**Background**

Builders of model helicopters, gliders and small robots need a strong, quick actuator for frames already cut for the 12 mm size class. We want a slim, metal-cased coreless servo: a position-controlled rotary actuator driven by a receiver. It is a premium product, so cost comes after strength and precision. We are a small precision machining firm and plan 5,000 a year.

**Goals**

- Peak torque 1.1 N m at 8.4 V; 60 degrees in 0.07 s.
- Hold 3.5 kg on a 10 mm arm for long periods.
- 120 degrees of commanded travel; no damage to the position sensing if driven past it.
- Free play at the output under 1 degree.
- Mass under 25 g.

**Constraints**

- Body section 23 x 12 mm. Frames have a relief for the lead at one narrow end, 7 mm wide and 4 mm deep.
- At most 23 mm below the mounting face, 35 mm high over the output and 35 mm long over the mounting ears.
- Four mounting holes, 2.6 mm across, on 28 x 7 mm.
- Output for existing horns: 25-tooth spline, 4.9 mm over the teeth, with an M2.5 screw.
- Supply 6.0 to 8.4 V. Command pulses of 900 to 2,100 microseconds. Three-way plug at 2.54 mm pitch, supply in the middle.
- Used outdoors in dry weather, up to 40 °C, with vibration.
- Our finest gear hob is module 0.3, and we have no pot broach for fine splines.

**Design reasoning**

**What 1.1 N m means in a 12 mm case**

On a 10 mm arm, 1.1 N m is 110 N. The long hold is 3.5 kg, so about 35 N or 0.35 N m. I size wear and heat for the hold, and strength for the stall.

Sixty degrees in 0.07 s is 143 rpm. A small coreless motor runs near 40,000 rpm, so the ratio can be 280 to 1 at most, and about 250 once drag has slowed the motor. I have the motor wound to order: 11.7 mm across, 14.2 long, 42,000 rpm unloaded, 7.55 mN m and 3.96 A at stall on 8.4 V. Lead and bridge add about 0.145 ohm to the winding's 2.12, so the stall current is 8.4 / (2.12 + 0.145) = 3.7 A. With 253 to 1 and an efficiency of 0.62 from rest, 7.55 mN m x 3.7 / 3.96 x 253 x 0.62 gives 1.11 N m. A winding with 6% more turns of thinner wire, for 7.1 mN m and 3.5 A, would leave only 1.05. Unloaded, 42,000 / 253 is 166 rpm, or 0.060 s for 60 degrees, which leaves a little for drag and run-up.

**Standing the motor up**

Laid lengthwise, the motor leaves 23 - 1.4 - 14.2 = 7.4 mm between 0.7 walls. The 8 mm potentiometer doesn't fit beside it, and the first mesh would have to turn a corner. Upright, motor and potentiometer stand side by side, the board lies below and the gears above.

The motor nearly fills the width. Its 11.72 bore would leave 0.14 mm of aluminium at each broad face. I cut a 3 mm window there instead, so the thinnest wall in the body, at the window's edge, is 0.34. Above the can the window becomes a blind recess, and the motor's face closes the gear room.

**Folding 253 to 1 over the motor**

Three meshes would need 6.3 to 1 each. At module 0.3 a six-tooth pinion then needs a 38-tooth wheel, 11.4 mm at the pitch circle. The gear room is 10.8 wide inside 0.6 walls. So I take four meshes: 23/6, 29/8, 30/7 and 34/8.

In a row their centre distances add up to 21.75 mm, but motor and output are only 10.65 apart. I fold the train. The first and third gears share one axis. The second is a bell that turns above a hollow post, and the post bridges the motor's pinion. The third wheel lies over the output wheel, in a 3.1 mm neck of the output shaft. That neck carries the whole torque: 16 x 1,100 / (π x 3.1³) = 188 MPa in shear. At stall the teeth push with 1.1 / 0.0051 / cos 25° = 238 N and the lower bearing with up to 174 N, which adds (174 N x 6.3 mm - 238 N x 1.5 mm) / 2.93 mm³ = 252 MPa in bending. Together they make 412 MPa against a core yield of about 600, but the neck's sharp corners need a radius and a fatigue sum.

All gears are 16MnCr5, hobbed and case-hardened to 60 HRC. A hob needs run-out, and a wheel beside its pinion would block it. So I turn down one end of the pinion's blank, hob it from end to end and press the wheel on the shortened teeth. The tooth shape carries the torque, so the press can be light.

Loose pins for the gears are the usual choice. A 1.5 mm pin would leave the third pinion a rim of 0.21 mm under teeth that carry 1.1 / 0.0051 = 216 N. I cut the second and third pinions on their own shafts instead, with ground pivots in flanged bronze bushes. At stall the third's lower pivot bends at 126 N x 1.9 mm / 0.325 mm³ = 737 MPa, past the core's yield, so it must be made thicker. The first gear carries only about 0.025 N m, so it can be bored and turn on the third's lower pivot.

**Output, stops and sensing**

The output runs in two ball bearings, 3 x 7 x 3 in the deck and 5 x 9 x 2.5 under the boss, 9.2 mm apart between centres. With the horn's force taken at the spline's tip and the worst direction of pull, the upper one sees 35 x 14.25 / 9.2 + 76 x 4.8 / 9.2 = 94 N in the long hold. Its static rating is 168 N. At stall the same sum gives 295 N, beyond the rating. A pull the other way puts 110 x 5.05 / 9.2 + 238 x 4.4 / 9.2 = 174 N on the lower one, which is rated at 130. Larger bearings have no room: a 10 mm seat above would leave 0.05 to the bush seat beside it, and the lower bearing has to pass between stop lugs 7.4 apart.

Firmware limits alone won't save the sensor if the horn is forced. A finger under the output wheel therefore meets aluminium lugs at 80 degrees each way, 20 past the commanded travel and well within the potentiometer's 220-degree track. At stall it presses with about 274 N on 1.3 mm², or 210 MPa. That is below the yield of 6061-T6, about 275, but a fast impact will be harsher.

Two flats on the output's lower end turn the potentiometer directly. Its acetal slot grips them by 0.02, so the reading adds no lash of its own.

**Three aluminium pieces**

At 5,000 a year, with walls down to about 0.3 mm and bearing seats in the same pieces, I mill the case from 6061-T6 and anodise it. Die casting would want draft and thicker walls, and the seats would still need machining.

The bearings and bushes are shared between body and gear cover, so a rim on the body locates the cover with 0.015 play a side. It is cut in the same set-up as the body's seats. The bottom cover carries no bearing; two tongues with 0.05 play are enough. Four M1.4 x 22 screws pass up through the corners and engage 3.7 mm of the gear cover. The rooms have round ends, which leaves metal in the corners for them.

**Board, wires and lead**

The 0.8 mm board is stuck on the floor by an insulating adhesive film. Its top lies 1.1 mm below the motor, which limits the parts there. It carries the controller, regulator and H-bridge. All wires go to pads on its upper side. The two motor wires and three potentiometer wires have slack, so the bottom cover can be swung aside with them soldered. The flat three-core lead leaves through a rubber grommet; it is glued in, and a barb takes a tug to the case wall.

**Putting it together**

Bushes and the lower bearing go into the body, then the motor from below, bonded so that the body takes its heat. The first and second gears go in from above. The third gear and the output go in together, because the third wheel sits in the output's neck. The gear cover follows. The potentiometer is bonded in from below with both at neutral. Last come the wired bottom cover and the screws, with thread locker against vibration, which isn't in the model yet. For service the four screws open both covers, but motor and potentiometer are bonded and stay with the body.

**Against the brief**

- Peak torque: 1.11 N m by calculation with 8.4 V at the plug, after the loss in lead and bridge; to be tested. That is for a winding at 20 °C and an estimated efficiency; at 40 °C its copper has 8% more resistance and 1.03 is left, a miss that calls for a stronger winding. The structure has no margin. I estimate about 2,600 MPa on the flanks of the last two meshes, near what hardened steel bears once. Each output bearing is loaded past its static rating when the horn pulls in the worst direction for it, so the races may mark. The brief leaves 35 - 31.2 = 3.8 mm of height. A second upper bearing must take 2.5 of it and wider teeth the other 1.3. A second lower bearing, 3 wide, no longer fits into it, so the potentiometer must move down to make room. The firmware cuts the drive to a third after half a second of stall. Until then the bridge, rated at 5 A, carries 3.7 A. So does the plug, which is 6% over its lasting 3.5 A for that half second; its maker must still allow it. The winding's heat, 3.7² x 2.12 = 29 W, then falls to a ninth; its temperature is to be tested.
- Speed: 0.060 s before drag and run-up, so 0.07 isn't shown until the rotor's inertia is known; to be tested.
- Long hold: the ball bearings carry it with margin, the gears with hardly any. Their flanks see about 2,600 x √(0.35 / 1.1) = 1,470 MPa, and hardened steel bears about 1,500 for long. That 2% is within my estimate's error, so the wider teeth are needed here too, and wear is to be tested. If the train's friction bears a fifth of the load, it takes about 0.59 A, so 0.59² x 2.12 ohm = 0.7 W. Temperature at 40 °C is to be tested; a thermistor watches for 70 °C. Cutting the drive there would drop the load, or leave a helicopter without control in flight, so the firmware folds it back to the motor's holding current instead, taken without the friction's help, which vibration can undo. That is 3.96 x 0.35 / (253 x 0.00755) = 0.73 A, or 1.1 W. It holds the load but moves only 0.35 x 0.62 = 0.22 N m, so control is weak and the pilot must land, with nothing to warn him. Whether you allow that in flight is still open. The test must show that motor and board bear the heat at which this settles.
- Travel: met, 120 degrees commanded and 160 between stops. The sensor is safe at stall; the blow at full speed must be worked out. Repeated impacts are to be tested.
- Free play: 0.5 to 0.7 degrees expected, 0.2 of it from the thinned teeth; the tolerances behind the rest must be added up. To be tested, also after wear.
- Mass: 20 g is my specification. A tally of the pieces comes nearer 22 g, and the lead and the board's parts add about 2. That refutes my 20 and is too near 25 to count as met; to be weighed, and the case must be lightened, as the two added bearings alone weigh about 1 g.
- Size: met, but for the lead. The section is 23 x 12, the ears span 31.8, and the depth below them is 20.2 with the screw heads. The height to the spline's tip is 31.2. The grommet is 5.8 wide and stands out 3; with a lead 1.2 thick turned down there, that is 4.2 in a relief of 4, so the nose must be shorter.
- Mounting holes, spline, horn screw and plug: met as drawn.
- Supply and command: they rest on the board and its firmware; to be tested.
- Dry outdoor use: the gear room is closed, but there are no seals and the windows are open round the motor. Dust and vibration are to be tested.
- Tooling: the gears are all module 0.3, but three of the four meshes have a pressure angle of 25°. Check your hob's angle: if it is the common 20°, a 25° hob must be bought. Two half-shell broaches for the spline would be a pot broach in halves, which you don't have, so its 25 grooves are planed one by one with a single-point tool. At 0.05 a stroke that is 25 x 0.25 / 0.05 = 125 strokes, which takes more time on each piece. The planing has to be tried before production.
- Cost: not costed. Three milled case pieces and eight hardened gear pieces make this a premium servo.

design.py (build123d, millimetres) builds the pieces and their assembly, and ends with product, the parts list, where each made piece names the folder of its shop programs. Its other words: bodies: what moves as one, the first standing still; joins: how the copies of a body hold; joints: a tree, each at 0 in the pose drawn; couples: gears, screws, belts and cables; cables: drawn only; order: each copy with the way it comes from, and how far; show: about six seconds of the product at work; yearly: how many are made in a year; spec: the ratings, loads, sizes and flows of such a product; drives: what moves each axis; tools: tool points with their payload. Part 1 of 2:

FILE: design.py
"""Slim metal-cased coreless servo, 23 x 12 x 27.6, 6.0 to 8.4 V, 1.1 N m, 0.07 s for 60 degrees.

The pieces are drawn with the servo upright: x along the case toward the lead, z toward the spline.
"Levels" are heights over the outer bottom face. The assembly lies on a broad face.
"""

from math import acos, cos, pi, radians, sin, tan
from typing import NamedTuple

from build123d import *


class Teeth(NamedTuple):
    """Involute spur teeth; the addendum is in modules, and the backlash comes off each tooth's thickness."""

    count: int
    shift: float
    addendum: float
    pressure_angle: float = 25
    backlash: float = 0.006

    @property
    def pitch_d(self):
        return MODULE * self.count

    @property
    def tip_d(self):
        return self.pitch_d + 2 * MODULE * (self.addendum + self.shift)

    @property
    def root_d(self):
        return self.pitch_d - 2 * MODULE * (1.25 - self.shift)


class Cluster(NamedTuple):
    """A wheel pressed on the turned-down tooth ends of its pinion."""

    wheel: Teeth
    pinion: Teeth
    pilot_d: float
    seat_d: float
    seat_l: float
    pinion_face: float
    nose_l: float
    hub_l: float = 0

    @property
    def length(self):
        return self.nose_l + self.seat_l + self.pinion_face + self.hub_l


class Bearing(NamedTuple):
    bore: float
    outside: float
    width: float
    ring_t: float


class Bush(NamedTuple):
    bore: float
    outside: float
    flange_d: float


# Case
CASE_L, CASE_W, CORNER_R = 23, 12, 1
BOTTOM_H, BODY_H, COVER_H = 8, 11, 8
DECK_LEVEL = BOTTOM_H + BODY_H
EDGE_CHAMFER = 0.3
WALL, GEAR_WALL = 0.7, 0.6  # of the bottom cover and the gear cover
ROOM_L, ROOM_W = CASE_L - 2 * WALL, CASE_W - 2 * WALL  # the bottom cover's round-ended room
TONGUE_PLAY, RIM_PLAY, SPIGOT_WALL = 0.05, 0.015, 0.7  # a side; tongues locate the bottom cover and a rim the gear cover
LEAD_IN = 0.2
ANODISE_UM = 8  # all fits are sized as anodised

# Case screws, M1.4
SCREW_PITCH_X, SCREW_PITCH_Y = 20.5, 9.5
SCREW_D, SCREW_LEAD, SCREW_L = 1.4, 0.3, 22
SCREW_HEAD_D, SCREW_HEAD_H, SCREW_HEAD_R = 2.2, 0.9, 0.5
CROSS_L, CROSS_W, CROSS_DEPTH = 1.6, 0.35, 0.65
SCREW_HOLE_D = 1.5
TAP_DRILL_D, TAP_DEPTH, TAP_DRILL_DEPTH = 1.1, 4.3, 5
HEAD_POCKET, HEAD_POCKET_R, HEAD_POCKET_DEPTH = 2.6, 1.4, 0.7

# Gear train: four spur meshes, 23/6 x 29/8 x 30/7 x 34/8 = 253 to 1, all case-hardened to 60 HRC
# Teeth, pivots and thrust faces run in lithium-soap synthetic grease with PTFE, NLGI 1. The output has 0.5 to 0.7 degrees of lash.
MODULE = 0.3
MOTOR_TEETH = Teeth(6, 0.55, 0.75)
# The first wheel has more backlash, since the motor's bore and the centre bush's seat are cut from opposite sides
FIRST = Cluster(Teeth(23, -0.55, 1.1, backlash=0.03), Teeth(8, 0.75, 0.75, 20), pilot_d=2.3, seat_d=2.9, seat_l=0.5, pinion_face=0.8, nose_l=0.05)
SECOND = Cluster(Teeth(29, -0.75, 1.05, 20, backlash=0.015), Teeth(7, 0.5, 0.8), pilot_d=1.85, seat_d=2.4, seat_l=1, pinion_face=1.4, nose_l=0.1)
THIRD = Cluster(Teeth(30, -0.5, 1.05), Teeth(8, 0.45, 0.85), pilot_d=2.15, seat_d=2.7, seat_l=1.1, pinion_face=3.15, nose_l=0.15, hub_l=0.2)
OUTPUT_TEETH = Teeth(34, -0.45, 1.05)
SEAT_PRESS, SEAT_LEAD_IN = 0.01, 0.15  # a wheel's light press on the tooth ends, which carry the torque by their form
ROOT_RISE = 0.07  # the tooth roots are rounded over this height
END_PLAY, OUTPUT_END_PLAY, WHEEL_GAP = 0.1, 0.05, 0.15
TOOTH_GAP = 0.25  # along the axis, between teeth that overlap and must not mesh: first pinion and output, second wheel and third pinion
HUB_D = FIRST.pinion.root_d  # the third pinion stands on the first by a hub that clears the second wheel
MOTOR_PINION_L = 1.2
# A press fit would split the hardened motor pinion, so a flat on the shaft drives it and retaining compound keeps it on
MOTOR_PINION_BORE_D, MOTOR_FLAT_DEPTH = 0.8, 0.1

# The second and third pinions are cut on their own shafts, whose ground pivots run in flanged bronze bushes
# The first gear turns on the third's lower pivot
CENTRE_BUSH, POST_BUSH = Bush(1.5, 2.5, 3), Bush(1, 2, 2.5)
BUSH_SHANK_L, BUSH_FLANGE_T, BUSH_CHAMFER, BUSH_PRESS = 1, 0.2, 0.1, 0.01
BUSH_SEAT_DEPTH, BUSH_PILOT_DEPTH, REAM_STOCK = 1.1, 1.6, 0.2
PIVOT_PLAY, PIVOT_CHAMFER, PIVOT_ROOT_R = 0.01, 0.12, 0.2
PIVOT_L = 1.15  # within a bush
FIRST_BORE_D, FIRST_BORE_CHAMFER = 1.52, 0.15  # too small to be ground, so it has room for what the hardening moves

# Axes
OUTPUT_X = 5.5
CENTRE_X = OUTPUT_X - (OUTPUT_TEETH.pitch_d + THIRD.pinion.pitch_d) / 2
MOTOR_X = CENTRE_X - (FIRST.wheel.pitch_d + MOTOR_TEETH.pitch_d) / 2
POST_X = CENTRE_X - (THIRD.wheel.pitch_d + SECOND.pinion.pitch_d) / 2

# Motor and its window
MOTOR_D, MOTOR_CAN_L, MOTOR_CAP_L, MOTOR_EDGE_R = 11.7, 13.3, 0.9, 0.4
MOTOR_FACE_LEVEL = 17.2
MOTOR_BACK_LEVEL = MOTOR_FACE_LEVEL - MOTOR_CAN_L - MOTOR_CAP_L
GLUE_PLAY = 0.02  # for high-temperature retaining compound
MOTOR_BORE_D, MOTOR_ROOM_D = MOTOR_D + GLUE_PLAY, 11.8  # the body holds the motor and the bottom cover clears it
MOTOR_BUSH_D, MOTOR_BUSH_H = 2.2, 0.5
MOTOR_SHAFT_D, MOTOR_SHAFT_L = MOTOR_PINION_BORE_D - GLUE_PLAY, 1.85
TAG_W, TAG_T, TAG_L, TAG_ROOT_R, TAG_ANGLE = 0.8, 0.2, 2, 5.3, 20  # two solder tags stand out of the cap's rim
TAG_LEVEL = MOTOR_BACK_LEVEL + MOTOR_CAP_L / 2
WINDOW_W, WINDOW_FROM, WINDOW_TO = 3, 2.8, 17.9
WINDOW_DEPTH, WINDOW_R = 1.9, 1.3  # past the can each window is a blind recess; the motor's face shuts the gear room

# Bottom cover inside
FLOOR = 1
GROMMET_BAY_W, GROMMET_BAY_L, GROMMET_BAY_H, GROMMET_BAY_R = 7.2, 4, 3.8, 0.8

# Middle body inside
TONGUE_H, TONGUE_FROM_X, TONGUE_TO_X = 0.6, 2, 8.3
SENSOR_ROOM_X, SENSOR_ROOM_R, SENSOR_ROOM_DEPTH = 1.4, 1.6, 4.5
SENSOR_LEVEL = 14.45
SHAFT_HOLE_D = 5.2
RIM_H, RIM_FROM_X = 0.9, -8.2
SUNK = 0.75  # the first gear's nest and the stop finger's bay lie so far under the deck
SUNK_LEVEL = DECK_LEVEL - SUNK
NEST_D, SECOND_ROOM_D = 7.5, 9.2  # the nest keeps the first gear under the pivot that comes through it
POST_D = 3.5
PINION_WELL_D, PINION_WELL_LEVEL = 2.9, 19.3

# Levels of the gears
FIRST_LEVEL = SUNK_LEVEL + BUSH_FLANGE_T
THIRD_LEVEL = FIRST_LEVEL + FIRST.length
GEARS_TOP = THIRD_LEVEL + THIRD.length
SECOND_LEVEL = GEARS_TOP - SECOND.length
POST_H = SECOND_LEVEL - BUSH_FLANGE_T - DECK_LEVEL
CEILING_LEVEL = GEARS_TOP + END_PLAY + BUSH_FLANGE_T

# Bell of the second wheel, with its teeth level with the first pinion's
BELL_D, BELL_BORE_D, BELL_FACE = 5.2, 3.9, 0.6
BELL_LEVEL = THIRD_LEVEL + THIRD.hub_l - TOOTH_GAP - BELL_FACE
BELL_DEPTH = SECOND_LEVEL + SECOND.nose_l - BELL_LEVEL
BELL_H = BELL_DEPTH + SECOND.seat_l

# End stops: a finger under the output wheel lands flat on a lug of the deck, 20 degrees past the commanded travel
TRAVEL, STOP_ANGLE = 60, 80
FINGER_W, FINGER_R, FINGER_FROM, FINGER_ROOT_R = 2, 4.55, 0.15, 1.7
LUG_Y, LUG_BACK_X, LUG_ROOT_R = 3.7, 3, 0.8
LUG_RELIEF_W, LUG_RELIEF_Y = 1.5, 4.5  # the cutter runs on past the finger's reach and out through the rim, so that the lug's face stays flat

# Ball bearings 683 and MR95, the largest that pass between the lugs and fit under the boss; h5 journals slide into them
# Their static ratings, 130 and 168 N, are 1.8 times or more what the rated torque puts on them, and 0.57 times a stall's in the worst direction
LOWER_BEARING, UPPER_BEARING = Bearing(3, 7, 3, 0.65), Bearing(5, 9, 2.5, 0.5)
RING_GAP, SHIELD_DEPTH = 0.05, 0.3
RING_PRESS, RING_LEAD_IN = 0.005, 0.15
UNDERCUT_D, UNDERCUT_H = 7.1, 0.6  # the reamer runs out at the foot of the lower seat
LOWER_SEAT, UPPER_SEAT = ((bearing.outside - RING_PRESS, bearing.width) for bearing in (LOWER_BEARING, UPPER_BEARING))

# Gear cover
EAR_SPAN, EAR_FROM, EAR_T, EAR_R = 31.8, 1, 1.5, 2
EAR_HOLE_D, EAR_PITCH_X, EAR_PITCH_Y = 2.6, 28, 7
EAR_SLOT_W, EAR_SLOT_X = 2.2, 13.6
EAR_CHAMFER, EAR_CHAMFER_X = 0.15, 12.4  # the chamfer ends where the cutter's shank nears the cover's wall
BOSS_D, BOSS_H, BOSS_CHAMFER, BOSS_HOLE_D = 9.7, 0.6, 0.2, 5.2
GEAR_ROOM_H = CEILING_LEVEL - DECK_LEVEL
RING_RELIEF_D, RING_RELIEF = 7.2, 0.1

# Output gear, from its shoulder on the lower bearing; 25-tooth 5 mm servo spline, M2.5 horn screw
SPLINE_D, SPLINE_TEETH, SPLINE_DEPTH = 4.9, 25, 0.25
SPLINE_LEVEL, SPLINE_L, SPLINE_CHAMFER = 31, 3.5, 0.45
SPLINE_TO = SPLINE_LEVEL - SUNK_LEVEL
SPLINE_FROM = SPLINE_TO - SPLINE_L
RUN_OUT_D, RUN_OUT_W, JOURNAL_CHAMFER = 4.3, 0.5, 0.1  # the spline's planing tool runs out in a groove within the boss
HORN_SCREW_D, HORN_SCREW_LEAD, HORN_MOUTH = 2.5, 0.45, 0.15
HORN_DRILL_D, HORN_TAP_DEPTH, HORN_DRILL_DEPTH = 2.05, 4, 5
HORN_ARM = 10
KEY_D, KEY_FLATS, KEY_L = 2.6, 1.6, 2.8
SHOULDER_D, NECK_D, COLLAR_D, COLLAR_T = 4, 3.1, 5.7, 0.25
COLLAR_TOP = CEILING_LEVEL - OUTPUT_END_PLAY - SUNK_LEVEL
OUTPUT_WHEEL_FROM, OUTPUT_FACE = THIRD_LEVEL + TOOTH_GAP - SUNK_LEVEL, 3

# Potentiometer
POT_POCKET_D, POT_H, POT_PLAY = 8, 4, 0.05
POT_GLUE_PLAY = 0.15  # the output's key centres it while the glue cures
POT_KEY_W, POT_KEY_REACH = 3, 4.5
POT_ROTOR_D, POT_ROTOR_H = 4.2, 3
POT_SLOT_DEPTH, POT_SLOT_LEAD_IN, POT_SLOT_GRIP = 2.5, 0.4, 0.02  # the acetal slot grips the key's flats without lash
POT_TAG_X, POT_TAG_PITCH, POT_TAG_W, POT_TAG_T, POT_TAG_L = -2.5, 2, 0.8, 0.3, 1.2

# The board is stuck flat on the floor by the insulator, a film with adhesive on both faces; all wires go to pads on its upper side
BOARD_T, BOARD_PLAY = 0.8, 0.15
INSULATOR_T, INSULATOR_PLAY = 0.1, 0.05
BOARD_LEVEL = FLOOR + INSULATOR_T
PAD_LEVEL = BOARD_LEVEL + BOARD_T
MOTOR_PAD_X, MOTOR_PAD_Y = -5.6, 3.8
LEAD_PAD_X, LEAD_PAD_PITCH = 5.6, 1.7
POT_PAD_X, POT_PAD_Y, POT_PAD_PITCH = 2.4, 3.9, 1.4
MOTOR_PADS = [(MOTOR_PAD_X, side * MOTOR_PAD_Y) for side in (1, -1)]
LEAD_PADS = [(LEAD_PAD_X, k * LEAD_PAD_PITCH) for k in (-1, 0, 1)]  # signal, supply, ground
POT_PADS = [(POT_PAD_X + k * POT_PAD_PITCH, POT_PAD_Y) for k in (1, 0, -1)]  # 3.3 V, wiper, ground

# Grommet (width across the case, height), lead and plug
GROMMET_NECK = (5, 3)
GROMMET_FLANGE, GROMMET_FLANGE_T, GROMMET_FLANGE_R = (5.8, 4.2), 1.1, 0.9
GROMMET_ROOT, GROMMET_TIP, GROMMET_L, GROMMET_NOSE_R = (5.2, 3.1), (4.6, 2.2), 3, 0.6
GROMMET_EDGE_R = 0.3
GROMMET_BARB_W, GROMMET_BARB_T, GROMMET_BARB_DROP, GROMMET_NECK_R = 6.2, 1, 0.8, 0.3
GROMMET_GRIP = 0.15  # the passage is so much under the lead's size, and the lead is glued in it; the barb takes a tug to the case's wall
NOTCH_H = 2.7  # closing the case squeezes the neck's rubber by a sixth
LEAD_LEVEL = BOTTOM_H - NOTCH_H / 2
CORE_D = 1.2
PLUG_L, PLUG_W, PLUG_T, PLUG_PITCH, PLUG_KEY = 14, 7.8, 2.6, 2.54, 0.6  # three-way JR plug
PLUG_MOUTH, PLUG_FRONT_T = 1, 0.8
CONTACT_W, CONTACT_L, CONTACT_PIN, CONTACT_DEPTH = 1.5, 11, 0.64, 6  # for 0.64 square header pins
CONTACT_FROM = PLUG_L - PLUG_FRONT_T - CONTACT_L
LEAD_HEADING, LEAD_BEND_L = -20, 4.5
LEAD_RUN, COIL_R, COIL_ANGLE, COIL_STEP, LEAD_TAIL = 33, 10, 495, 45, 15
POT_WIRE_D, MOTOR_WIRE_D = 0.6, 0.7
WIRE_LANE_Y, WIRE_LOOP_R = 4.85, 2.4  # the inner wires have slack to be soldered with the bottom cover off
POT_LOOP_X, POT_LOOP_R, POT_LOOP_PITCH = 6.2, 2.7, 0.75  # the potentiometer's wires, 20 long, lie side by side in a loop under it
POT_LOOP_DROP, POT_FALL_LEVEL = 0.35, 5.6

DRILL_POINT = 140
UP = (Align.CENTER, Align.CENTER, Align.MIN)
DOWN = (Align.CENTER, Align.CENTER, Align.MAX)


# ---------------------------------------------------------------- sketches


def tooth_outline(teeth, thinner=0.0):
    """All teeth of a gear, one of them on +x."""
    angle = radians(teeth.pressure_angle)
    base_r, root_r, tip_r = teeth.pitch_d / 2 * cos(angle), teeth.root_d / 2, teeth.tip_d / 2
    thickness = MODULE * (pi / 2 + 2 * teeth.shift * tan(angle)) - teeth.backlash - thinner

    def flank(r, middle, side):
        roll = acos(min(base_r / r, 1))
        turn = middle + side * (thickness / teeth.pitch_d + tan(angle) - angle - tan(roll) + roll)
        return (r * cos(turn), r * sin(turn))

    fillet_r, step = root_r + ROOT_RISE, 2 * pi / teeth.count
    foot_r = max(base_r, fillet_r)
    radii = (foot_r, (foot_r + tip_r) / 2, tip_r)
    with BuildSketch() as outline:
        with BuildLine():
            for middle in (k * step for k in range(teeth.count)):
                for side in (-1, 1):
                    ThreePointArc(*(flank(r, middle, side) for r in radii))
                    if foot_r > fillet_r:
                        Line(flank(fillet_r, middle, side), flank(foot_r, middle, side))
                RadiusArc(flank(tip_r, middle, -1), flank(tip_r, middle, 1), -tip_r)
                root = (root_r * cos(middle + step / 2), root_r * sin(middle + step / 2))
                ThreePointArc(flank(fillet_r, middle, 1), root, flank(fillet_r, middle + step, -1))
        make_face()
    return outline.sketch


def drive_hole(gear):
    """The hole of a wheel: its pinion's teeth, cut short at the seat."""
    with BuildSketch() as hole:
        add(tooth_outline(gear.pinion, SEAT_PRESS))
        Circle(gear.seat_d / 2, mode=Mode.INTERSECT)
        Circle(gear.pilot_d / 2)
    return hole.sketch


def flatted(diameter):
    """The end of the motor's shaft, or the bore of its pinion, with the flat on +x."""
    with BuildSketch() as section:
        Circle(diameter / 2)
        with Locations((diameter / 2 - MOTOR_FLAT_DEPTH, 0)):
            Rectangle(diameter, diameter, align=(Align.MIN, Align.CENTER), mode=Mode.SUBTRACT)
    return section.sketch


def case_outline():
    with BuildSketch() as outline:
        RectangleRounded(CASE_L, CASE_W, CORNER_R)
    return outline.sketch


def room_outline(inset=0.0):
    with BuildSketch() as outline:
        SlotOverall(ROOM_L - 2 * inset, ROOM_W - 2 * inset)
    return outline.sketch


def gear_room(inset=0.0):
    return room_outline(GEAR_WALL - WALL + inset)


def screw_places():
    return [(sx * SCREW_PITCH_X / 2, sy * SCREW_PITCH_Y / 2) for sx, sy in ((1, 1), (-1, 1), (-1, -1), (1, -1))]


def head_pockets():
    with BuildSketch() as pockets:
        with GridLocations(CASE_L, CASE_W, 2, 2):
            RectangleRounded(2 * HEAD_POCKET, 2 * HEAD_POCKET, HEAD_POCKET_R)
    return pockets.sketch


def grommet_bay():
    with BuildSketch() as bay:
        with Locations(((ROOM_L - GROMMET_BAY_L) / 2, 0)):
            RectangleRounded(GROMMET_BAY_L, GROMMET_BAY_W, GROMMET_BAY_R)
    return bay.sketch


def tongues():
    with BuildSketch() as pair:
        add(room_outline(TONGUE_PLAY))
        add(room_outline(SPIGOT_WALL), mode=Mode.SUBTRACT)
        with Locations(((TONGUE_FROM_X + TONGUE_TO_X) / 2, 0)):
            Rectangle(TONGUE_TO_X - TONGUE_FROM_X, CASE_W, mode=Mode.INTERSECT)
    return pair.sketch


def sensor_room():
    with BuildSketch() as room:
        add(room_outline(SPIGOT_WALL))
        with Locations((SENSOR_ROOM_X, 0)):
            Rectangle(CASE_L, CASE_W, align=(Align.MIN, Align.CENTER), mode=Mode.INTERSECT)
        fillet(room.vertices().group_by(Axis.X)[0], SENSOR_ROOM_R)
    return room.sketch


def pot_key(play=0.0):
    with BuildSketch() as key:
        with Locations((POT_KEY_REACH / 2, 0)):
            SlotOverall(POT_KEY_REACH - play, POT_KEY_W - play)
    return key.sketch


def pot_outline(play=0.0):
    """The potentiometer's round case with the key that keeps it from turning."""
    with BuildSketch() as outline:
        Circle((POT_POCKET_D - play) / 2)
        add(pot_key(play))
    return outline.sketch


def lug_face(y, before=0.0):
    """The point at y on the face of the lug on +y, or on a line that far before it."""
    angle = radians(STOP_ANGLE)
    return (OUTPUT_X + y / tan(angle) - (FINGER_W / 2 - before) / sin(angle), y)


def gear_well():
    """The deck inside its rim, with the two lugs that the finger meets; their backs slope at 45 degrees."""
    out = CASE_W / 2
    lug = [(LUG_BACK_X, LUG_Y), lug_face(LUG_Y), lug_face(out), (LUG_BACK_X - out + LUG_Y, out)]
    with BuildSketch() as well:
        add(gear_room(SPIGOT_WALL))
        Polygon(*lug, align=None, mode=Mode.SUBTRACT)
        Polygon(*[(x, -y) for x, y in reversed(lug)], align=None, mode=Mode.SUBTRACT)
        fillet([v for v in well.vertices() if abs(v.Y) > LUG_Y + 0.5 and 0 < v.X < LUG_BACK_X], LUG_ROOT_R)
    return well.sketch


def lug_reliefs():
    corners = [lug_face(LUG_Y), lug_face(LUG_Y, LUG_RELIEF_W), lug_face(CASE_W / 2, LUG_RELIEF_W), lug_face(CASE_W / 2)]
    with BuildSketch() as reliefs:
        Polygon(*corners, align=None)
        mirror(about=Plane.XZ)
    return reliefs.sketch


def finger_bay():
    """The sector that the stop finger sweeps, from the face of one lug to the other's."""
    x, y = lug_face(CASE_W / 2)
    with BuildSketch() as bay:
        Polygon(lug_face(0), (x, -y), (CASE_L, -y), (CASE_L, y), (x, y), align=None)
        add(gear_room(SPIGOT_WALL), mode=Mode.INTERSECT)
    return bay.sketch


def bay_reliefs():
    start, end = (Vector(lug_face(y, LUG_RELIEF_W / 2)) for y in (LUG_Y, LUG_RELIEF_Y))
    with BuildSketch() as reliefs:
        SlotCenterPoint((start + end) / 2, end, LUG_RELIEF_W)
        mirror(about=Plane.XZ)
    return reliefs.sketch


def window_recesses():
    with BuildSketch() as recesses:
        with Locations(*[(MOTOR_X, side * CASE_W / 2) for side in (1, -1)]):
            RectangleRounded(WINDOW_W, 2 * WINDOW_DEPTH, WINDOW_R)
    return recesses.sketch


def finger_outline():
    """The output's hub under the wheel, with the stop finger on +x."""
    with BuildSketch() as outline:
        Rectangle(2 * FINGER_R, FINGER_W, align=(Align.MIN, Align.CENTER))
        Circle(FINGER_R, mode=Mode.INTERSECT)
        Circle(SHOULDER_D / 2)
        fillet([v for v in outline.vertices() if 0 < v.X < SHOULDER_D / 2], FINGER_ROOT_R)
    return outline.sketch


def ear_plate():
    with BuildSketch() as ears:
        RectangleRounded(EAR_SPAN, CASE_W, EAR_R)
    return ears.sketch


def ear_openings():
    with BuildSketch() as openings:
        with GridLocations(EAR_SPAN, 0, 2, 1):
            SlotCenterToCenter(EAR_SPAN - 2 * EAR_SLOT_X, EAR_SLOT_W)
        with GridLocations(EAR_PITCH_X, EAR_PITCH_Y, 2, 2):
            Circle(EAR_HOLE_D / 2)
    return openings.sketch


def lead_passage():
    with BuildSketch() as passage:
        SlotOverall(3 * CORE_D - GROMMET_GRIP, CORE_D - GROMMET_GRIP)
    return passage.sketch


def drilled(diameter, depth, point=DRILL_POINT):
    """A blind hole from z = 0 upward, ending in the drill's point."""
    with BuildPart() as hole:
        with BuildSketch(Plane.XZ):
            tip = diameter / 2 / tan(radians(point / 2))
            Polygon((0, 0), (diameter / 2, 0), (diameter / 2, depth), (0, depth + tip), align=None)
        revolve(axis=Axis.Z)
    return hole.part


def seat(diameter, depth, lead_in):
    """A flat-bottomed hole from z = 0 downward, with a chamfered mouth."""
    with BuildPart() as hole:
        with BuildSketch(Plane.XZ):
            Polygon((0, 0), (0, -depth), (diameter / 2, -depth), (diameter / 2, -lead_in), (diameter / 2 + lead_in, 0), align=None)
        revolve(axis=Axis.Z)
    return hole.part


def bush_seat(bush):
    """A reamed seat from z = 0 downward, over the rest of its drilled hole."""
    with BuildPart() as hole:
        add(seat(bush.outside - BUSH_PRESS, BUSH_SEAT_DEPTH, BUSH_CHAMFER))
        Cylinder((bush.outside - REAM_STOCK) / 2, BUSH_PILOT_DEPTH, align=DOWN)
    return hole.part


def pinion_profile(gear):
    """Radius and height of a pinion's blank: a tapered nose that leads into the wheel, the seat, the full teeth, and its hub if it has one."""
    nose_r, seat_r, tip_r = gear.pilot_d / 2 - 2 * SEAT_PRESS, (gear.seat_d + SEAT_PRESS) / 2, gear.pinion.tip_d / 2
    shoulder, tooth_end = gear.nose_l + gear.seat_l, gear.length - gear.hub_l
    hub = [(HUB_D / 2, tooth_end), (HUB_D / 2, gear.length)] if gear.hub_l else []
    return [(nose_r, 0), (seat_r, gear.nose_l + SEAT_LEAD_IN), (seat_r, shoulder), (tip_r, shoulder), (tip_r, tooth_end), *hub]


class Shaft(NamedTuple):
    """The pivots of a pinion: their diameter, their lengths beyond its nose and beyond its teeth, and the radius at the latter's root."""

    pivot_d: float
    nose_pivot_l: float
    tooth_pivot_l: float
    root_r: float = 0


SECOND_SHAFT = Shaft(POST_BUSH.bore - PIVOT_PLAY, PIVOT_L, END_PLAY + PIVOT_L)
THIRD_SHAFT = Shaft(CENTRE_BUSH.bore - PIVOT_PLAY, END_PLAY + PIVOT_L, FIRST.length + PIVOT_L, PIVOT_ROOT_R)


# ---------------------------------------------------------------- case


def make_bottom_cover():
    with BuildPart() as cover:
        extrude(case_outline(), BOTTOM_H)
        extrude(head_pockets(), HEAD_POCKET_DEPTH, mode=Mode.SUBTRACT)
        chamfer(cover.faces().sort_by(Axis.Z)[0].edges(), EDGE_CHAMFER)
        extrude(Pos(Z=FLOOR) * room_outline(), BOTTOM_H, mode=Mode.SUBTRACT)
        # Room for the motor and the foot of both windows
        with BuildSketch(Plane.XY.offset(WINDOW_FROM)):
            with Locations((MOTOR_X, 0)):
                Circle(MOTOR_ROOM_D / 2)
                Rectangle(WINDOW_W, 2 * CASE_W)
        extrude(amount=BOTTOM_H, mode=Mode.SUBTRACT)
        # Notch for the grommet, with a flat bay for its barb behind it
        with Locations((CASE_L / 2, 0, BOTTOM_H)):
            Box(4 * WALL, GROMMET_NECK[0], NOTCH_H, align=DOWN, mode=Mode.SUBTRACT)
        extrude(Pos(Z=BOTTOM_H - GROMMET_BAY_H) * grommet_bay(), GROMMET_BAY_H, mode=Mode.SUBTRACT)
        with Locations(*screw_places()):
            Hole(SCREW_HOLE_D / 2)
    return cover.part


def make_middle_body():
    with BuildPart() as body:
        extrude(case_outline(), BODY_H)
        extrude(tongues(), TONGUE_H, dir=(0, 0, -1))
        tongue_tips = body.edges().group_by(Axis.Z)[0]
        chamfer([e for e in tongue_tips if e.position_at(0.5).Y ** 2 + max(e.position_at(0.5).X - OUTPUT_X, 0) ** 2 > (ROOM_W / 2 - LEAD_IN) ** 2], LEAD_IN)
        # Rim with the stop lugs; it is open where the second wheel reaches out to the cover's wall
        with BuildSketch(Plane.XY.offset(BODY_H)):
            add(gear_room(RIM_PLAY))
        extrude(amount=RIM_H)
        chamfer(body.faces().sort_by(Axis.Z)[-1].edges(), LEAD_IN)
        with BuildSketch(Plane.XY.offset(BODY_H)):
            add(gear_well())
            add(lug_reliefs())
            with Locations((POST_X, 0)):
                Circle(SECOND_ROOM_D / 2)
            with Locations((RIM_FROM_X, 0)):
                Rectangle(CASE_W, CASE_W, align=(Align.MAX, Align.CENTER))
        extrude(amount=RIM_H, mode=Mode.SUBTRACT)
        # The first gear's nest, the way in for the lower bearing and the stop finger's bay
        with BuildSketch(Plane.XY.offset(BODY_H - SUNK)):
            with Locations((CENTRE_X, 0)):
                Circle(NEST_D / 2)
            with Locations((OUTPUT_X, 0)):
                Circle(LUG_Y)
            add(finger_bay())
            add(bay_reliefs())
        extrude(amount=SUNK, mode=Mode.SUBTRACT)
        # The post over the motor's pinion, and the seats of both bushes
        with Locations((POST_X, 0, BODY_H)):
            Cylinder(POST_D / 2, POST_H, align=UP)
        with Locations((POST_X, 0, BODY_H + POST_H)):
            add(bush_seat(POST_BUSH), mode=Mode.SUBTRACT)
        with Locations((CENTRE_X, 0, BODY_H - SUNK)):
            add(bush_seat(CENTRE_BUSH), mode=Mode.SUBTRACT)
        # Motor bore, windows and the pinion's well
        with Locations((MOTOR_X, 0)):
            Cylinder(MOTOR_BORE_D / 2, MOTOR_FACE_LEVEL - BOTTOM_H, align=UP, mode=Mode.SUBTRACT)
            Cylinder(PINION_WELL_D / 2, PINION_WELL_LEVEL - BOTTOM_H, align=UP, mode=Mode.SUBTRACT)
        extrude(window_recesses(), WINDOW_TO - BOTTOM_H, mode=Mode.SUBTRACT)
        # Potentiometer's room and pocket, and the lower bearing's seat over them
        extrude(sensor_room(), SENSOR_ROOM_DEPTH, mode=Mode.SUBTRACT)
        extrude(Pos(OUTPUT_X, 0) * pot_outline(), SENSOR_LEVEL - BOTTOM_H, mode=Mode.SUBTRACT)
        with Locations((OUTPUT_X, 0, BODY_H - SUNK)):
            add(seat(*LOWER_SEAT, RING_LEAD_IN), mode=Mode.SUBTRACT)
            Hole(SHAFT_HOLE_D / 2)
        with Locations((OUTPUT_X, 0, BODY_H - SUNK - LOWER_BEARING.width)):
            Cylinder(UNDERCUT_D / 2, UNDERCUT_H, align=UP, mode=Mode.SUBTRACT)
        with Locations(*screw_places()):
            Hole(SCREW_HOLE_D / 2)
    return body.part


def make_gear_cover():
    with BuildPart() as cover:
        # Ears, with their upper edges chamfered
        with BuildSketch(Plane.XY.offset(EAR_FROM)):
            add(ear_plate())
            add(ear_openings(), mode=Mode.SUBTRACT)
        extrude(amount=EAR_T)
        chamfer(cover.faces().sort_by(Axis.Z)[-1].edges(), EAR_CHAMFER)
        with BuildSketch(Plane.XY.offset(EAR_FROM)):
            add(ear_plate())
            Rectangle(2 * EAR_CHAMFER_X, CASE_W, mode=Mode.INTERSECT)
            with GridLocations(EAR_SPAN, 0, 2, 1):
                SlotCenterToCenter(EAR_SPAN - 2 * EAR_SLOT_X, EAR_SLOT_W + 2 * LEAD_IN, mode=Mode.SUBTRACT)
        extrude(amount=EAR_T)
        extrude(case_outline(), COVER_H)
        chamfer(cover.faces().sort_by(Axis.Z)[-1].edges(), EDGE_CHAMFER)
        with Locations((OUTPUT_X, 0, COVER_H)):
            Cylinder(BOSS_D / 2, BOSS_H, align=UP)
        chamfer(cover.faces().sort_by(Axis.Z)[-1].edges(), BOSS_CHAMFER)
        # Gear room, the upper bearing's seat and the bushes' seats
        extrude(gear_room(), GEAR_ROOM_H, mode=Mode.SUBTRACT)
        with Locations((OUTPUT_X, 0, GEAR_ROOM_H)):
            add(seat(*UPPER_SEAT, RING_LEAD_IN), rotation=(180, 0, 0), mode=Mode.SUBTRACT)
            Cylinder(RING_RELIEF_D / 2, UPPER_BEARING.width + RING_RELIEF, align=UP, mode=Mode.SUBTRACT)
            Cylinder(BOSS_HOLE_D / 2, COVER_H, align=UP, mode=Mode.SUBTRACT)
        for x, bush in ((CENTRE_X, CENTRE_BUSH), (POST_X, POST_BUSH)):
            with Locations((x, 0, GEAR_ROOM_H)):
                add(bush_seat(bush), rotation=(180, 0, 0), mode=Mode.SUBTRACT)
        with Locations(*screw_places()):
            Cylinder(SCREW_D / 2, TAP_DEPTH, align=UP, mode=Mode.SUBTRACT)
            add(drilled(TAP_DRILL_D, TAP_DRILL_DEPTH), mode=Mode.SUBTRACT)
    return cover.part


# ---------------------------------------------------------------- gears


def make_motor_pinion():
    with BuildPart() as pinion:
        extrude(tooth_outline(MOTOR_TEETH), MOTOR_PINION_L)
        extrude(flatted(MOTOR_PINION_BORE_D), MOTOR_PINION_L, mode=Mode.SUBTRACT)
    return pinion.part


def tooth_gaps(gear):
    with BuildSketch() as gaps:
        Circle(gear.pinion.tip_d)
        add(tooth_outline(gear.pinion._replace(addendum=gear.pinion.addendum + 0.03)), mode=Mode.SUBTRACT)
    return gaps.sketch


def pinion_shaft(gear, shaft):
    r, low, high = shaft.pivot_d / 2, -shaft.nose_pivot_l, gear.length + shaft.tooth_pivot_l
    with BuildPart() as pinion:
        with BuildSketch(Plane.XZ) as half:
            Polygon((0, low), (r, low), (r, 0), *pinion_profile(gear), (r, gear.length), (r, high), (0, high), align=None)
            chamfer([v for v in half.vertices() if v.X > r / 2 and not -PIVOT_CHAMFER < v.Y < high - PIVOT_CHAMFER], PIVOT_CHAMFER)
            if shaft.root_r:
                fillet(half.vertices().sort_by_distance((r, gear.length))[0], shaft.root_r)
        revolve(axis=Axis.Z)
        extrude(tooth_gaps(gear), gear.length, mode=Mode.SUBTRACT)
    return pinion.part


def flat_wheel(gear):
    with BuildPart() as wheel:
        extrude(tooth_outline(gear.wheel), gear.seat_l)
        extrude(drive_hole(gear), gear.seat_l, mode=Mode.SUBTRACT)
    return wheel.part


def make_first_pinion():
    with BuildPart() as pinion:
        with BuildSketch(Plane.XZ):
            Polygon((0, 0), *pinion_profile(FIRST), (0, FIRST.length), align=None)
        revolve(axis=Axis.Z)
        extrude(tooth_gaps(FIRST), FIRST.length, mode=Mode.SUBTRACT)
        with Locations((0, 0, FIRST.length)):
            add(seat(FIRST_BORE_D, FIRST.length, FIRST_BORE_CHAMFER), mode=Mode.SUBTRACT)
    return pinion.part


def make_first_wheel():
    return flat_wheel(FIRST)


def make_second_pinion():
    return pinion_shaft(SECOND, SECOND_SHAFT)


def make_second_wheel():
    """A bell that reaches down over the post to the first pinion."""
    with BuildPart() as wheel:
        extrude(tooth_outline(SECOND.wheel), BELL_FACE)
        Cylinder(BELL_D / 2, BELL_H, align=UP)
        Cylinder(BELL_BORE_D / 2, BELL_DEPTH, align=UP, mode=Mode.SUBTRACT)
        extrude(drive_hole(SECOND), BELL_H, mode=Mode.SUBTRACT)
    return wheel.part


def make_third_pinion():
    return pinion_shaft(THIRD, THIRD_SHAFT)


def make_third_wheel():
    return flat_wheel(THIRD)


def make_output_gear():
    key_top, journal_top = -LOWER_BEARING.width, SPLINE_FROM - RUN_OUT_W
    lower_r, upper_r = LOWER_BEARING.bore / 2, UPPER_BEARING.bore / 2
    with BuildPart() as gear:
        with BuildSketch(Plane.XZ):
            Polygon(
                (0, key_top - KEY_L), (KEY_D / 2 - LEAD_IN, key_top - KEY_L), (KEY_D / 2, key_top - KEY_L + LEAD_IN), (KEY_D / 2, key_top),
                (lower_r, key_top + LEAD_IN), (lower_r, 0), (SHOULDER_D / 2, 0), (SHOULDER_D / 2, OUTPUT_WHEEL_FROM),
                (NECK_D / 2, OUTPUT_WHEEL_FROM), (NECK_D / 2, COLLAR_TOP - COLLAR_T), (COLLAR_D / 2, COLLAR_TOP - COLLAR_T), (COLLAR_D / 2, COLLAR_TOP),
                (upper_r, COLLAR_TOP), (upper_r, journal_top - JOURNAL_CHAMFER), (upper_r - JOURNAL_CHAMFER, journal_top),
                (RUN_OUT_D / 2, journal_top), (RUN_OUT_D / 2, SPLINE_FROM), (SPLINE_D / 2, SPLINE_FROM),
                (SPLINE_D / 2, SPLINE_TO - SPLINE_CHAMFER), (SPLINE_D / 2 - SPLINE_CHAMFER, SPLINE_TO), (0, SPLINE_TO), align=None)
        revolve(axis=Axis.Z)
        extrude(Pos(Z=OUTPUT_WHEEL_FROM) * tooth_outline(OUTPUT_TEETH), OUTPUT_FACE)
        extrude(Pos(Z=FINGER_FROM) * finger_outline(), OUTPUT_WHEEL_FROM - FINGER_FROM, dir=(0, 0, 1))
        with BuildSketch(Plane.XY.offset(SPLINE_FROM)):
            with PolarLocations(SPLINE_D / 2, SPLINE_TEETH):
                RegularPolygon(SPLINE_DEPTH, 4)
        extrude(amount=SPLINE_L, mode=Mode.SUBTRACT)
        # Two flats with a lead-in turn the potentiometer
        with BuildSketch(Plane.YZ):
            flat, key_end = KEY_FLATS / 2, key_top - KEY_L
            Polygon((flat - LEAD_IN, key_end), (KEY_D, key_end), (KEY_D, key_top), (flat, key_top), (flat, key_end + LEAD_IN), align=None)
            mirror(about=Plane.YZ)
        extrude(amount=KEY_D, both=True, mode=Mode.SUBTRACT)
        with Locations((0, 0, SPLINE_TO)):
            CounterSinkHole(HORN_SCREW_D / 2, HORN_SCREW_D / 2 + HORN_MOUTH, depth=HORN_TAP_DEPTH, counter_sink_angle=90)
            add(drilled(HORN_DRILL_D, HORN_DRILL_DEPTH), rotation=(180, 0, 0), mode=Mode.SUBTRACT)
    return gear.part


# ---------------------------------------------------------------- board, insulator and grommet


def make_control_board():
    with BuildPart() as board:
        extrude(room_outline(BOARD_PLAY), BOARD_T)
    return board.part


def make_insulator():
    with BuildPart() as sheet:
        extrude(room_outline(INSULATOR_PLAY), INSULATOR_T)
    return sheet.part


def make_grommet():
    """The lead runs along z; z = 0 is the case's outer face, x lies across the case."""
    with BuildPart() as grommet:
        with BuildSketch():
            RectangleRounded(*GROMMET_FLANGE, GROMMET_FLANGE_R)
        extrude(amount=GROMMET_FLANGE_T)
        fillet(grommet.faces().sort_by(Axis.Z)[-1].edges(), GROMMET_EDGE_R - 0.05)
        with BuildSketch(Plane.XY.offset(GROMMET_FLANGE_T)):
            RectangleRounded(*GROMMET_ROOT, GROMMET_NOSE_R)
        with BuildSketch(Plane.XY.offset(GROMMET_L)):
            RectangleRounded(*GROMMET_TIP, GROMMET_NOSE_R)
        loft()
        fillet(grommet.faces().sort_by(Axis.Z)[-1].edges(), GROMMET_EDGE_R)
        with BuildSketch():
            RectangleRounded(*GROMMET_NECK, GROMMET_NECK_R)
        extrude(amount=-WALL)
        with BuildSketch(Plane.XY.offset(-WALL)):
            with Locations((0, -GROMMET_BARB_DROP / 2)):
                RectangleRounded(GROMMET_BARB_W, GROMMET_NECK[1] + GROMMET_BARB_DROP, GROMMET_NECK_R)
        extrude(amount=-GROMMET_BARB_T)
        extrude(lead_passage(), GROMMET_L, both=True, mode=Mode.SUBTRACT)
    return grommet.part


# ---------------------------------------------------------------- bought pieces


def make_motor():
    """The can; z = 0 is its front face."""
    with BuildPart() as can:
        Cylinder(MOTOR_D / 2, MOTOR_CAN_L, align=DOWN)
        fillet(can.faces().sort_by(Axis.Z)[-1].edges(), MOTOR_EDGE_R)
        Cylinder(MOTOR_BUSH_D / 2, MOTOR_BUSH_H, align=UP)
        Hole(MOTOR_SHAFT_D / 2 + 0.03, MOTOR_CAN_L)
    return can.part


def make_motor_cap():
    with BuildPart() as cap:
        Cylinder(MOTOR_D / 2, MOTOR_CAP_L, align=UP)
        with Locations(*[Location((0, 0, MOTOR_CAP_L / 2), side * TAG_ANGLE) for side in (1, -1)]):
            add(make_motor_tag(), mode=Mode.SUBTRACT)
    return cap.part


def make_motor_tag():
    """The origin lies on the motor's axis."""
    with BuildPart() as tag:
        with Locations((TAG_ROOT_R + TAG_L / 2, 0)):
            Box(TAG_L, TAG_W, TAG_T)
    return tag.part


def make_motor_shaft():
    """The pinion stops on the end of the flat."""
    with BuildPart() as shaft:
        extrude(flatted(MOTOR_SHAFT_D), MOTOR_SHAFT_L)
        Cylinder(MOTOR_SHAFT_D / 2, MOTOR_SHAFT_L - MOTOR_PINION_L, align=UP)
        Cylinder(MOTOR_SHAFT_D / 2, MOTOR_CAN_L - END_PLAY, align=DOWN)
    return shaft.part


def make_potentiometer():
    """The case with its track; z = 0 lies against the deck."""
    with BuildPart() as pot:
        extrude(pot_outline(POT_GLUE_PLAY), POT_H, dir=(0, 0, -1))
        Hole((POT_ROTOR_D + POT_PLAY) / 2, POT_ROTOR_H + POT_PLAY)
    return pot.part


def make_potentiometer_tag():
    with BuildPart() as tag:
        Box(POT_TAG_T, POT_TAG_W, POT_TAG_L, align=DOWN)
    return tag.part


def make_potentiometer_rotor():
    with BuildPart() as rotor:
        Cylinder(POT_ROTOR_D / 2, POT_ROTOR_H, align=DOWN)
        Box(KEY_D + POT_PLAY, KEY_FLATS - POT_SLOT_GRIP, POT_SLOT_DEPTH, align=DOWN, mode=Mode.SUBTRACT)
        chamfer(rotor.faces().sort_by(Axis.Z)[-1].inner_wires()[0].edges(), POT_SLOT_LEAD_IN)
    return rotor.part


def inner_ring(bore, outside, width, ring_t):
    with BuildPart() as ring:
        Cylinder(bore / 2 + ring_t, width, align=UP)
        Hole(bore / 2)
    return ring.part


def outer_ring(bore, outside, width, ring_t):
    with BuildPart() as ring:
        Cylinder(outside / 2, width, align=UP)
        Hole(outside / 2 - ring_t)
        with Locations((0, 0, SHIELD_DEPTH)):
            Cylinder(outside / 2 - ring_t, width - 2 * SHIELD_DEPTH, align=UP)
        Hole(bore / 2 + ring_t + RING_GAP)
    return ring.part


def make_lower_bearing_inner():
    return inner_ring(*LOWER_BEARING)


def make_lower_bearing_outer():
    return outer_ring(*LOWER_BEARING)


def make_upper_bearing_inner():
    return inner_ring(*UPPER_BEARING)


def make_upper_bearing_outer():
    return outer_ring(*UPPER_BEARING)


def flanged_bush(bush):
    """z = 0 is the face under the flange."""
    with BuildPart() as sleeve:
        Cylinder(bush.outside / 2, BUSH_SHANK_L, align=DOWN)
        chamfer(sleeve.faces().sort_by(Axis.Z)[0].edges(), BUSH_CHAMFER)
        Cylinder(bush.flange_d / 2, BUSH_FLANGE_T, align=UP)
        with Locations((0, 0, BUSH_FLANGE_T)):
            add(seat(bush.bore, BUSH_FLANGE_T + BUSH_SHANK_L, BUSH_CHAMFER), mode=Mode.SUBTRACT)
    return sleeve.part


def make_centre_bush():
    return flanged_bush(CENTRE_BUSH)


def make_post_bush():
    return flanged_bush(POST_BUSH)


def make_case_screw():
    with BuildPart() as screw:
        Cylinder(SCREW_HEAD_D / 2, SCREW_HEAD_H, align=UP)
        fillet(screw.faces().sort_by(Axis.Z)[-1].edges(), SCREW_HEAD_R)
        Cylinder(SCREW_D / 2, SCREW_L, align=DOWN)
        chamfer(screw.faces().sort_by(Axis.Z)[0].edges(), LEAD_IN)
        for plane in (Plane.XZ, Plane.YZ):
            with BuildSketch(plane):
                with Locations((0, SCREW_HEAD_H)):
                    Trapezoid(CROSS_L, CROSS_DEPTH, 50, rotation=180, align=(Align.CENTER, Align.MIN))
            extrude(amount=CROSS_W / 2, both=True, mode=Mode.SUBTRACT)
    return screw.part


def make_plug():
    """The lead enters at x = 0; two bevelled edges key it in the receiver."""
    with BuildPart() as plug:
        Box(PLUG_L, PLUG_W, PLUG_T, align=(Align.MIN, Align.CENTER, Align.MIN))
        chamfer(plug.edges().filter_by(Axis.X).group_by(Axis.Z)[-1], PLUG_KEY)
        for width, length in ((CONTACT_W, PLUG_L - PLUG_FRONT_T), (PLUG_MOUTH, PLUG_L)):
            with BuildSketch(Plane.YZ):
                with Locations((0, PLUG_T / 2)):
                    with GridLocations(PLUG_PITCH, 0, 3, 1):
                        Rectangle(width, width)
            extrude(amount=length, mode=Mode.SUBTRACT)
    return plug.part


def make_plug_contact():
    with BuildPart() as contact:
        Box(CONTACT_L, CONTACT_W, CONTACT_W, align=(Align.MIN, Align.CENTER, Align.CENTER))
        with BuildSketch(Plane.YZ.offset(CONTACT_L)):
            Rectangle(CONTACT_PIN, CONTACT_PIN)
        extrude(amount=-CONTACT_DEPTH, mode=Mode.SUBTRACT)
    return contact.part


# ---------------------------------------------------------------- places

LYING = Pos(0, 0, CASE_W / 2) * Rot(-90, 0, 0)


def at(x, level, turn=0.0, y=0.0):
    return LYING * Pos(x, y, level) * Rot(0, 0, turn)


def point(x, level, y=0.0):
    return list(at(x, level, y=y).position)


def meshed(teeth, mate, mate_turn, toward):
    """The turn of a gear that lies in the direction `toward` from its mate."""
    return toward + 180 - 180 / teeth.count + (toward - mate_turn) * mate.count / teeth.count


THIRD_TURN = meshed(THIRD.pinion, OUTPUT_TEETH, 0, 180)
SECOND_TURN = meshed(SECOND.pinion, THIRD.wheel, THIRD_TURN, 180)
FIRST_TURN = meshed(FIRST.pinion, SECOND.wheel, SECOND_TURN, 0)
MOTOR_TURN = meshed(MOTOR_TEETH, FIRST.wheel, FIRST_TURN, 180)
FLIPPED = Rot(180, 0, 0)
CROSS_TURNS = (20, 35, 50, 40)
UPWARD = Vector(0, 0, 1)


def heading(angle):
    return Vector(cos(radians(angle)), sin(radians(angle)), 0)


def lead_way():
    bend = Vector(point(CASE_L / 2 + GROMMET_L, LEAD_LEVEL)) + heading(0.8 * LEAD_HEADING) * LEAD_BEND_L
    centre = bend + heading(LEAD_HEADING) * LEAD_RUN + heading(LEAD_HEADING + 90) * COIL_R
    sink = centre.Z - 1.5 * CORE_D
    loop = [(centre + heading(LEAD_HEADING + a - 90) * COIL_R - UPWARD * sink * min(a / 315, 1), LEAD_HEADING + a) for a in range(0, COIL_ANGLE + 1, COIL_STEP)]
    return [(bend, LEAD_HEADING), *loop]

LOOP_END, PLUG_HEADING = lead_way()[-1]
PLUG_PLACE = Pos(LOOP_END + heading(PLUG_HEADING) * LEAD_TAIL - UPWARD * LOOP_END.Z) * Rot(0, 0, PLUG_HEADING)
CONTACT_PLACES = [PLUG_PLACE * Pos(CONTACT_FROM, k * PLUG_PITCH, PLUG_T / 2) for k in (-1, 0, 1)]

if __name__ == "__main__":
    screw, tag, pot_tag, contact = make_case_screw(), make_motor_tag(), make_potentiometer_tag(), make_plug_contact()
    centre_bush, post_bush = make_centre_bush(), make_post_bush()
    assembly = Compound(children=[
        at(0, BOTTOM_H) * make_middle_body(),  # Middle body-1
        at(0, 0) * make_bottom_cover(),  # Bottom cover-1
        at(0, DECK_LEVEL) * make_gear_cover(),  # Gear cover-1
        *[at(x, HEAD_POCKET_DEPTH, turn, y) * FLIPPED * screw for (x, y), turn in zip(screw_places(), CROSS_TURNS)],  # Case screw
        at(MOTOR_X, MOTOR_FACE_LEVEL) * make_motor(),  # Motor-1
        at(MOTOR_X, MOTOR_BACK_LEVEL) * make_motor_cap(),  # Motor cap-1
        *[at(MOTOR_X, TAG_LEVEL, side * TAG_ANGLE) * tag for side in (1, -1)],  # Motor tag
        at(MOTOR_X, MOTOR_FACE_LEVEL, MOTOR_TURN) * make_motor_shaft(),  # Motor shaft-1
        at(MOTOR_X, MOTOR_FACE_LEVEL + MOTOR_SHAFT_L - MOTOR_PINION_L, MOTOR_TURN) * make_motor_pinion(),  # Motor pinion-1
        at(CENTRE_X, FIRST_LEVEL, FIRST_TURN) * make_first_pinion(),  # First pinion-1
        at(CENTRE_X, FIRST_LEVEL + FIRST.nose_l, FIRST_TURN) * make_first_wheel(),  # First wheel-1
        at(POST_X, SECOND_LEVEL, SECOND_TURN) * make_second_pinion(),  # Second pinion-1
        at(POST_X, BELL_LEVEL, SECOND_TURN) * make_second_wheel(),  # Second wheel-1
        at(CENTRE_X, GEARS_TOP, THIRD_TURN) * FLIPPED * make_third_pinion(),  # Third pinion-1
        at(CENTRE_X, GEARS_TOP - THIRD.nose_l, THIRD_TURN) * FLIPPED * make_third_wheel(),  # Third wheel-1
        at(OUTPUT_X, SUNK_LEVEL) * make_output_gear(),  # Output gear-1
        at(CENTRE_X, SUNK_LEVEL) * centre_bush,  # Centre bush-1
        at(CENTRE_X, CEILING_LEVEL) * FLIPPED * centre_bush,  # Centre bush-2
        at(POST_X, DECK_LEVEL + POST_H) * post_bush,  # Post bush-1
        at(POST_X, CEILING_LEVEL) * FLIPPED * post_bush,  # Post bush-2
        at(OUTPUT_X, SUNK_LEVEL - LOWER_BEARING.width) * make_lower_bearing_inner(),  # Lower bearing inner-1
        at(OUTPUT_X, SUNK_LEVEL - LOWER_BEARING.width) * make_lower_bearing_outer(),  # Lower bearing outer-1
        at(OUTPUT_X, CEILING_LEVEL) * make_upper_bearing_inner(),  # Upper bearing inner-1
        at(OUTPUT_X, CEILING_LEVEL) * make_upper_bearing_outer(),  # Upper bearing outer-1
        at(OUTPUT_X, SENSOR_LEVEL) * make_potentiometer(),  # Potentiometer-1
        at(OUTPUT_X, SENSOR_LEVEL) * make_potentiometer_rotor(),  # Potentiometer rotor-1
        *[at(OUTPUT_X + POT_TAG_X, SENSOR_LEVEL - POT_H, y=k * POT_TAG_PITCH) * pot_tag for k in (-1, 0, 1)],  # Potentiometer tag
        at(0, BOARD_LEVEL) * make_control_board(),  # Control board-1
        at(0, FLOOR) * make_insulator(),  # Insulator-1
        at(CASE_L / 2, LEAD_LEVEL) * Rot(90, 90, 0) * make_grommet(),  # Grommet-1
        PLUG_PLACE * make_plug(),  # Plug-1
        *[place * contact for place in CONTACT_PLACES],  # Plug contact
    ])

MOTOR = "coreless DC motor 11.7 x 14.2, 8.4 V, 42000 rpm, 3.96 A and 7.55 mN m at stall, 155 C winding, shaft with a flat"
POT = "servo potentiometer 8 mm, 5 kOhm linear, 220 degrees, slotted rotor"
PLUG = "servo plug, JR type, 3 contacts at 2.54, 3.5 A"
LOWER, UPPER = "BEARING 683", "ball bearing MR95, 5 x 9 x 2.5"
STEEL = "case-hardening steel 16MnCr5"
ALONG, AGAINST, TO_LEAD, TO_MOTOR = [0, 1, 0], [0, -1, 0], [1, 0, 0], [-1, 0, 0]


def hinge(name, body, x, **more):
    return {"name": name, "type": "hinge", "on": "case", "moves": body, "at": point(x, DECK_LEVEL), "axis": ALONG, **more}


def lead_core(k, finish):
    """One core of the flat lead, from its pad to the plug; k is 1 for the upper one and -1 for the lower."""
    x, y = LEAD_PADS[1 - k]
    way = [(point(x, PAD_LEVEL, y), ALONG)]
    way += [(point(CASE_L / 2 + reach, LEAD_LEVEL, -k * CORE_D), heading(0)) for reach in (-WALL - GROMMET_BARB_T, GROMMET_L)]
    way += [(place + UPWARD * k * CORE_D, heading(angle)) for place, angle in lead_way()]
    way += [(CONTACT_PLACES[k + 1].position - heading(PLUG_HEADING) * back, heading(PLUG_HEADING)) for back in (CONTACT_FROM, 0)]
    return {"d": CORE_D, "finish": finish, "through": [["case", list(place), list(direction)] for place, direction in way]}


def wire(diameter, finish, way):
    return {"d": diameter, "finish": finish, "through": [["case", place, direction] for place, direction in way]}


def pot_wire(k, finish):
    """From a tag of the potentiometer, round a loop over the lead, and down to its pad."""
    x, y = POT_PADS[k + 1]
    level, radius, aside = SENSOR_LEVEL - POT_H - POT_TAG_L / 2, POT_LOOP_R - k * POT_LOOP_PITCH, k * POT_WIRE_D
    return wire(POT_WIRE_D, finish, [
        (point(OUTPUT_X + POT_TAG_X, level, k * POT_TAG_PITCH), [1, 0, 2]), (point(POT_LOOP_X, level, -radius), TO_LEAD),
        (point(POT_LOOP_X + radius, level - POT_LOOP_DROP), [0, -1, -4]), (point(POT_LOOP_X - aside, POT_FALL_LEVEL, POT_LOOP_R - aside), [-2, -3, 0]),
        (point(x, PAD_LEVEL, y), [-1, -3, -1])])


def motor_wire(side, finish):
    """From a pad under the motor, along the wall and over a loop to the motor's tag."""
    low, reach = PAD_LEVEL + MOTOR_WIRE_D / 2, TAG_ROOT_R + TAG_L - TAG_W / 2
    tag_x, tag_y = MOTOR_X + reach * cos(radians(TAG_ANGLE)), side * reach * sin(radians(TAG_ANGLE))
    loop_x, lane = tag_x + WIRE_LOOP_R, side * WIRE_LANE_Y
    return wire(MOTOR_WIRE_D, finish, [
        (point(MOTOR_PAD_X, low, side * MOTOR_PAD_Y), [1, 0, -side]), (point(MOTOR_PAD_X + WIRE_LOOP_R, low, lane), TO_LEAD),
        (point(loop_x, low, lane), TO_LEAD), (point(loop_x + WIRE_LOOP_R, low + WIRE_LOOP_R, lane - side * MOTOR_WIRE_D / 2), ALONG),
        (point(loop_x, low + 2 * WIRE_LOOP_R, (lane + tag_y) / 2), TO_MOTOR), (point(tag_x, TAG_LEVEL + TAG_T / 2, tag_y), AGAINST)])


product = {
    "name": "Metal-cased coreless servo",
    "yearly": 5000,
    "pieces": {
        "Middle body": {"folder": "middle_body", "material": "aluminium 6061-T6", "finish": "#c4282a anodised aluminium"},
        "Bottom cover": {"folder": "bottom_cover", "material": "aluminium 6061-T6", "finish": "#cdd0d6 anodised aluminium"},
        "Gear cover": {"folder": "gear_cover", "material": "aluminium 6061-T6", "finish": "#cdd0d6 anodised aluminium",
                       "threads": [{"male": False, "d": SCREW_D, "pitch": SCREW_LEAD, "from": [x, y, 0], "to": [x, y, TAP_DEPTH]} for x, y in screw_places()]},
        "Motor pinion": {"folder": "motor_pinion", "material": STEEL, "finish": "steel"},
        "First pinion": {"folder": "first_pinion", "material": STEEL, "finish": "steel"},
        "First wheel": {"folder": "first_wheel", "material": STEEL, "finish": "steel"},
        "Second pinion": {"folder": "second_pinion", "material": STEEL, "finish": "steel"},
        "Second wheel": {"folder": "second_wheel", "material": STEEL, "finish": "steel"},
        "Third pinion": {"folder": "third_pinion", "material": STEEL, "finish": "steel"},
        "Third wheel": {"folder": "third_wheel", "material": STEEL, "finish": "steel"},
        "Output gear": {"folder": "output_gear", "material": STEEL, "finish": "steel"},
        "Control board": {"folder": "control_board", "material": "FR4", "finish": "red plastic"},
        "Insulator": {"folder": "insulator", "material": "PET", "finish": "white plastic"},
        "Grommet": {"folder": "grommet", "material": "rubber NBR", "finish": "black rubber"},
        "Case screw": {"bought": "cross-recess pan head machine screw M1.4 x 22, nickel-plated steel", "material": "steel", "finish": "nickel", "grams": 0.28,
                       "threads": [{"male": True, "d": SCREW_D, "pitch": SCREW_LEAD, "from": [0, 0, -SCREW_L + 6], "to": [0, 0, -SCREW_L]}]},
        "Motor": {"bought": MOTOR, "material": "steel", "finish": "nickel", "grams": 6.2},
        "Motor cap": {"bought": MOTOR, "material": "PBT-GF30", "finish": "black plastic", "grams": 0.25},
        "Motor tag": {"bought": MOTOR, "material": "brass", "finish": "brass", "grams": 0.003},
        "Motor shaft": {"bought": MOTOR, "material": "steel", "finish": "steel", "grams": 0.07},
        "Potentiometer": {"bought": POT, "material": "PBT-GF30", "finish": "dark green plastic", "grams": 0.35},
        "Potentiometer rotor": {"bought": POT, "material": "acetal (POM)", "finish": "white plastic", "grams": 0.05},
        "Potentiometer tag": {"bought": POT, "material": "brass", "finish": "tin", "grams": 0.003},
        "Plug": {"bought": PLUG, "material": "PA6", "finish": "black plastic", "grams": 0.22},
        "Plug contact": {"bought": PLUG, "material": "phosphor bronze", "finish": "gold", "grams": 0.06},
        "Centre bush": {"bought": "flanged pivot bush 1.5 H6 x 2.5 x 1.2, solid bronze CuSn8", "material": "phosphor bronze", "finish": "bronze", "grams": 0.04},
        "Post bush": {"bought": "flanged pivot bush 1 H6 x 2 x 1.2, solid bronze CuSn8", "material": "phosphor bronze", "finish": "bronze", "grams": 0.03},
        "Lower bearing inner": {"bought": LOWER, "material": "bearing steel 100Cr6", "finish": "steel", "grams": 0.15},
        "Lower bearing outer": {"bought": LOWER, "material": "bearing steel 100Cr6", "finish": "steel", "grams": 0.3},
        "Upper bearing inner": {"bought": UPPER, "material": "bearing steel 100Cr6", "finish": "steel", "grams": 0.17},
        "Upper bearing outer": {"bought": UPPER, "material": "bearing steel 100Cr6", "finish": "steel", "grams": 0.33},
    },
    "bodies": {
        "case": ["Middle body-1"],
        "output": ["Output gear-1", "Lower bearing inner-1", "Upper bearing inner-1", "Potentiometer rotor-1"],
        "third gear": ["Third pinion-1", "Third wheel-1"],
        "second gear": ["Second pinion-1", "Second wheel-1"],
        "first gear": ["First pinion-1", "First wheel-1"],
        "rotor": ["Motor shaft-1", "Motor pinion-1"],
    },
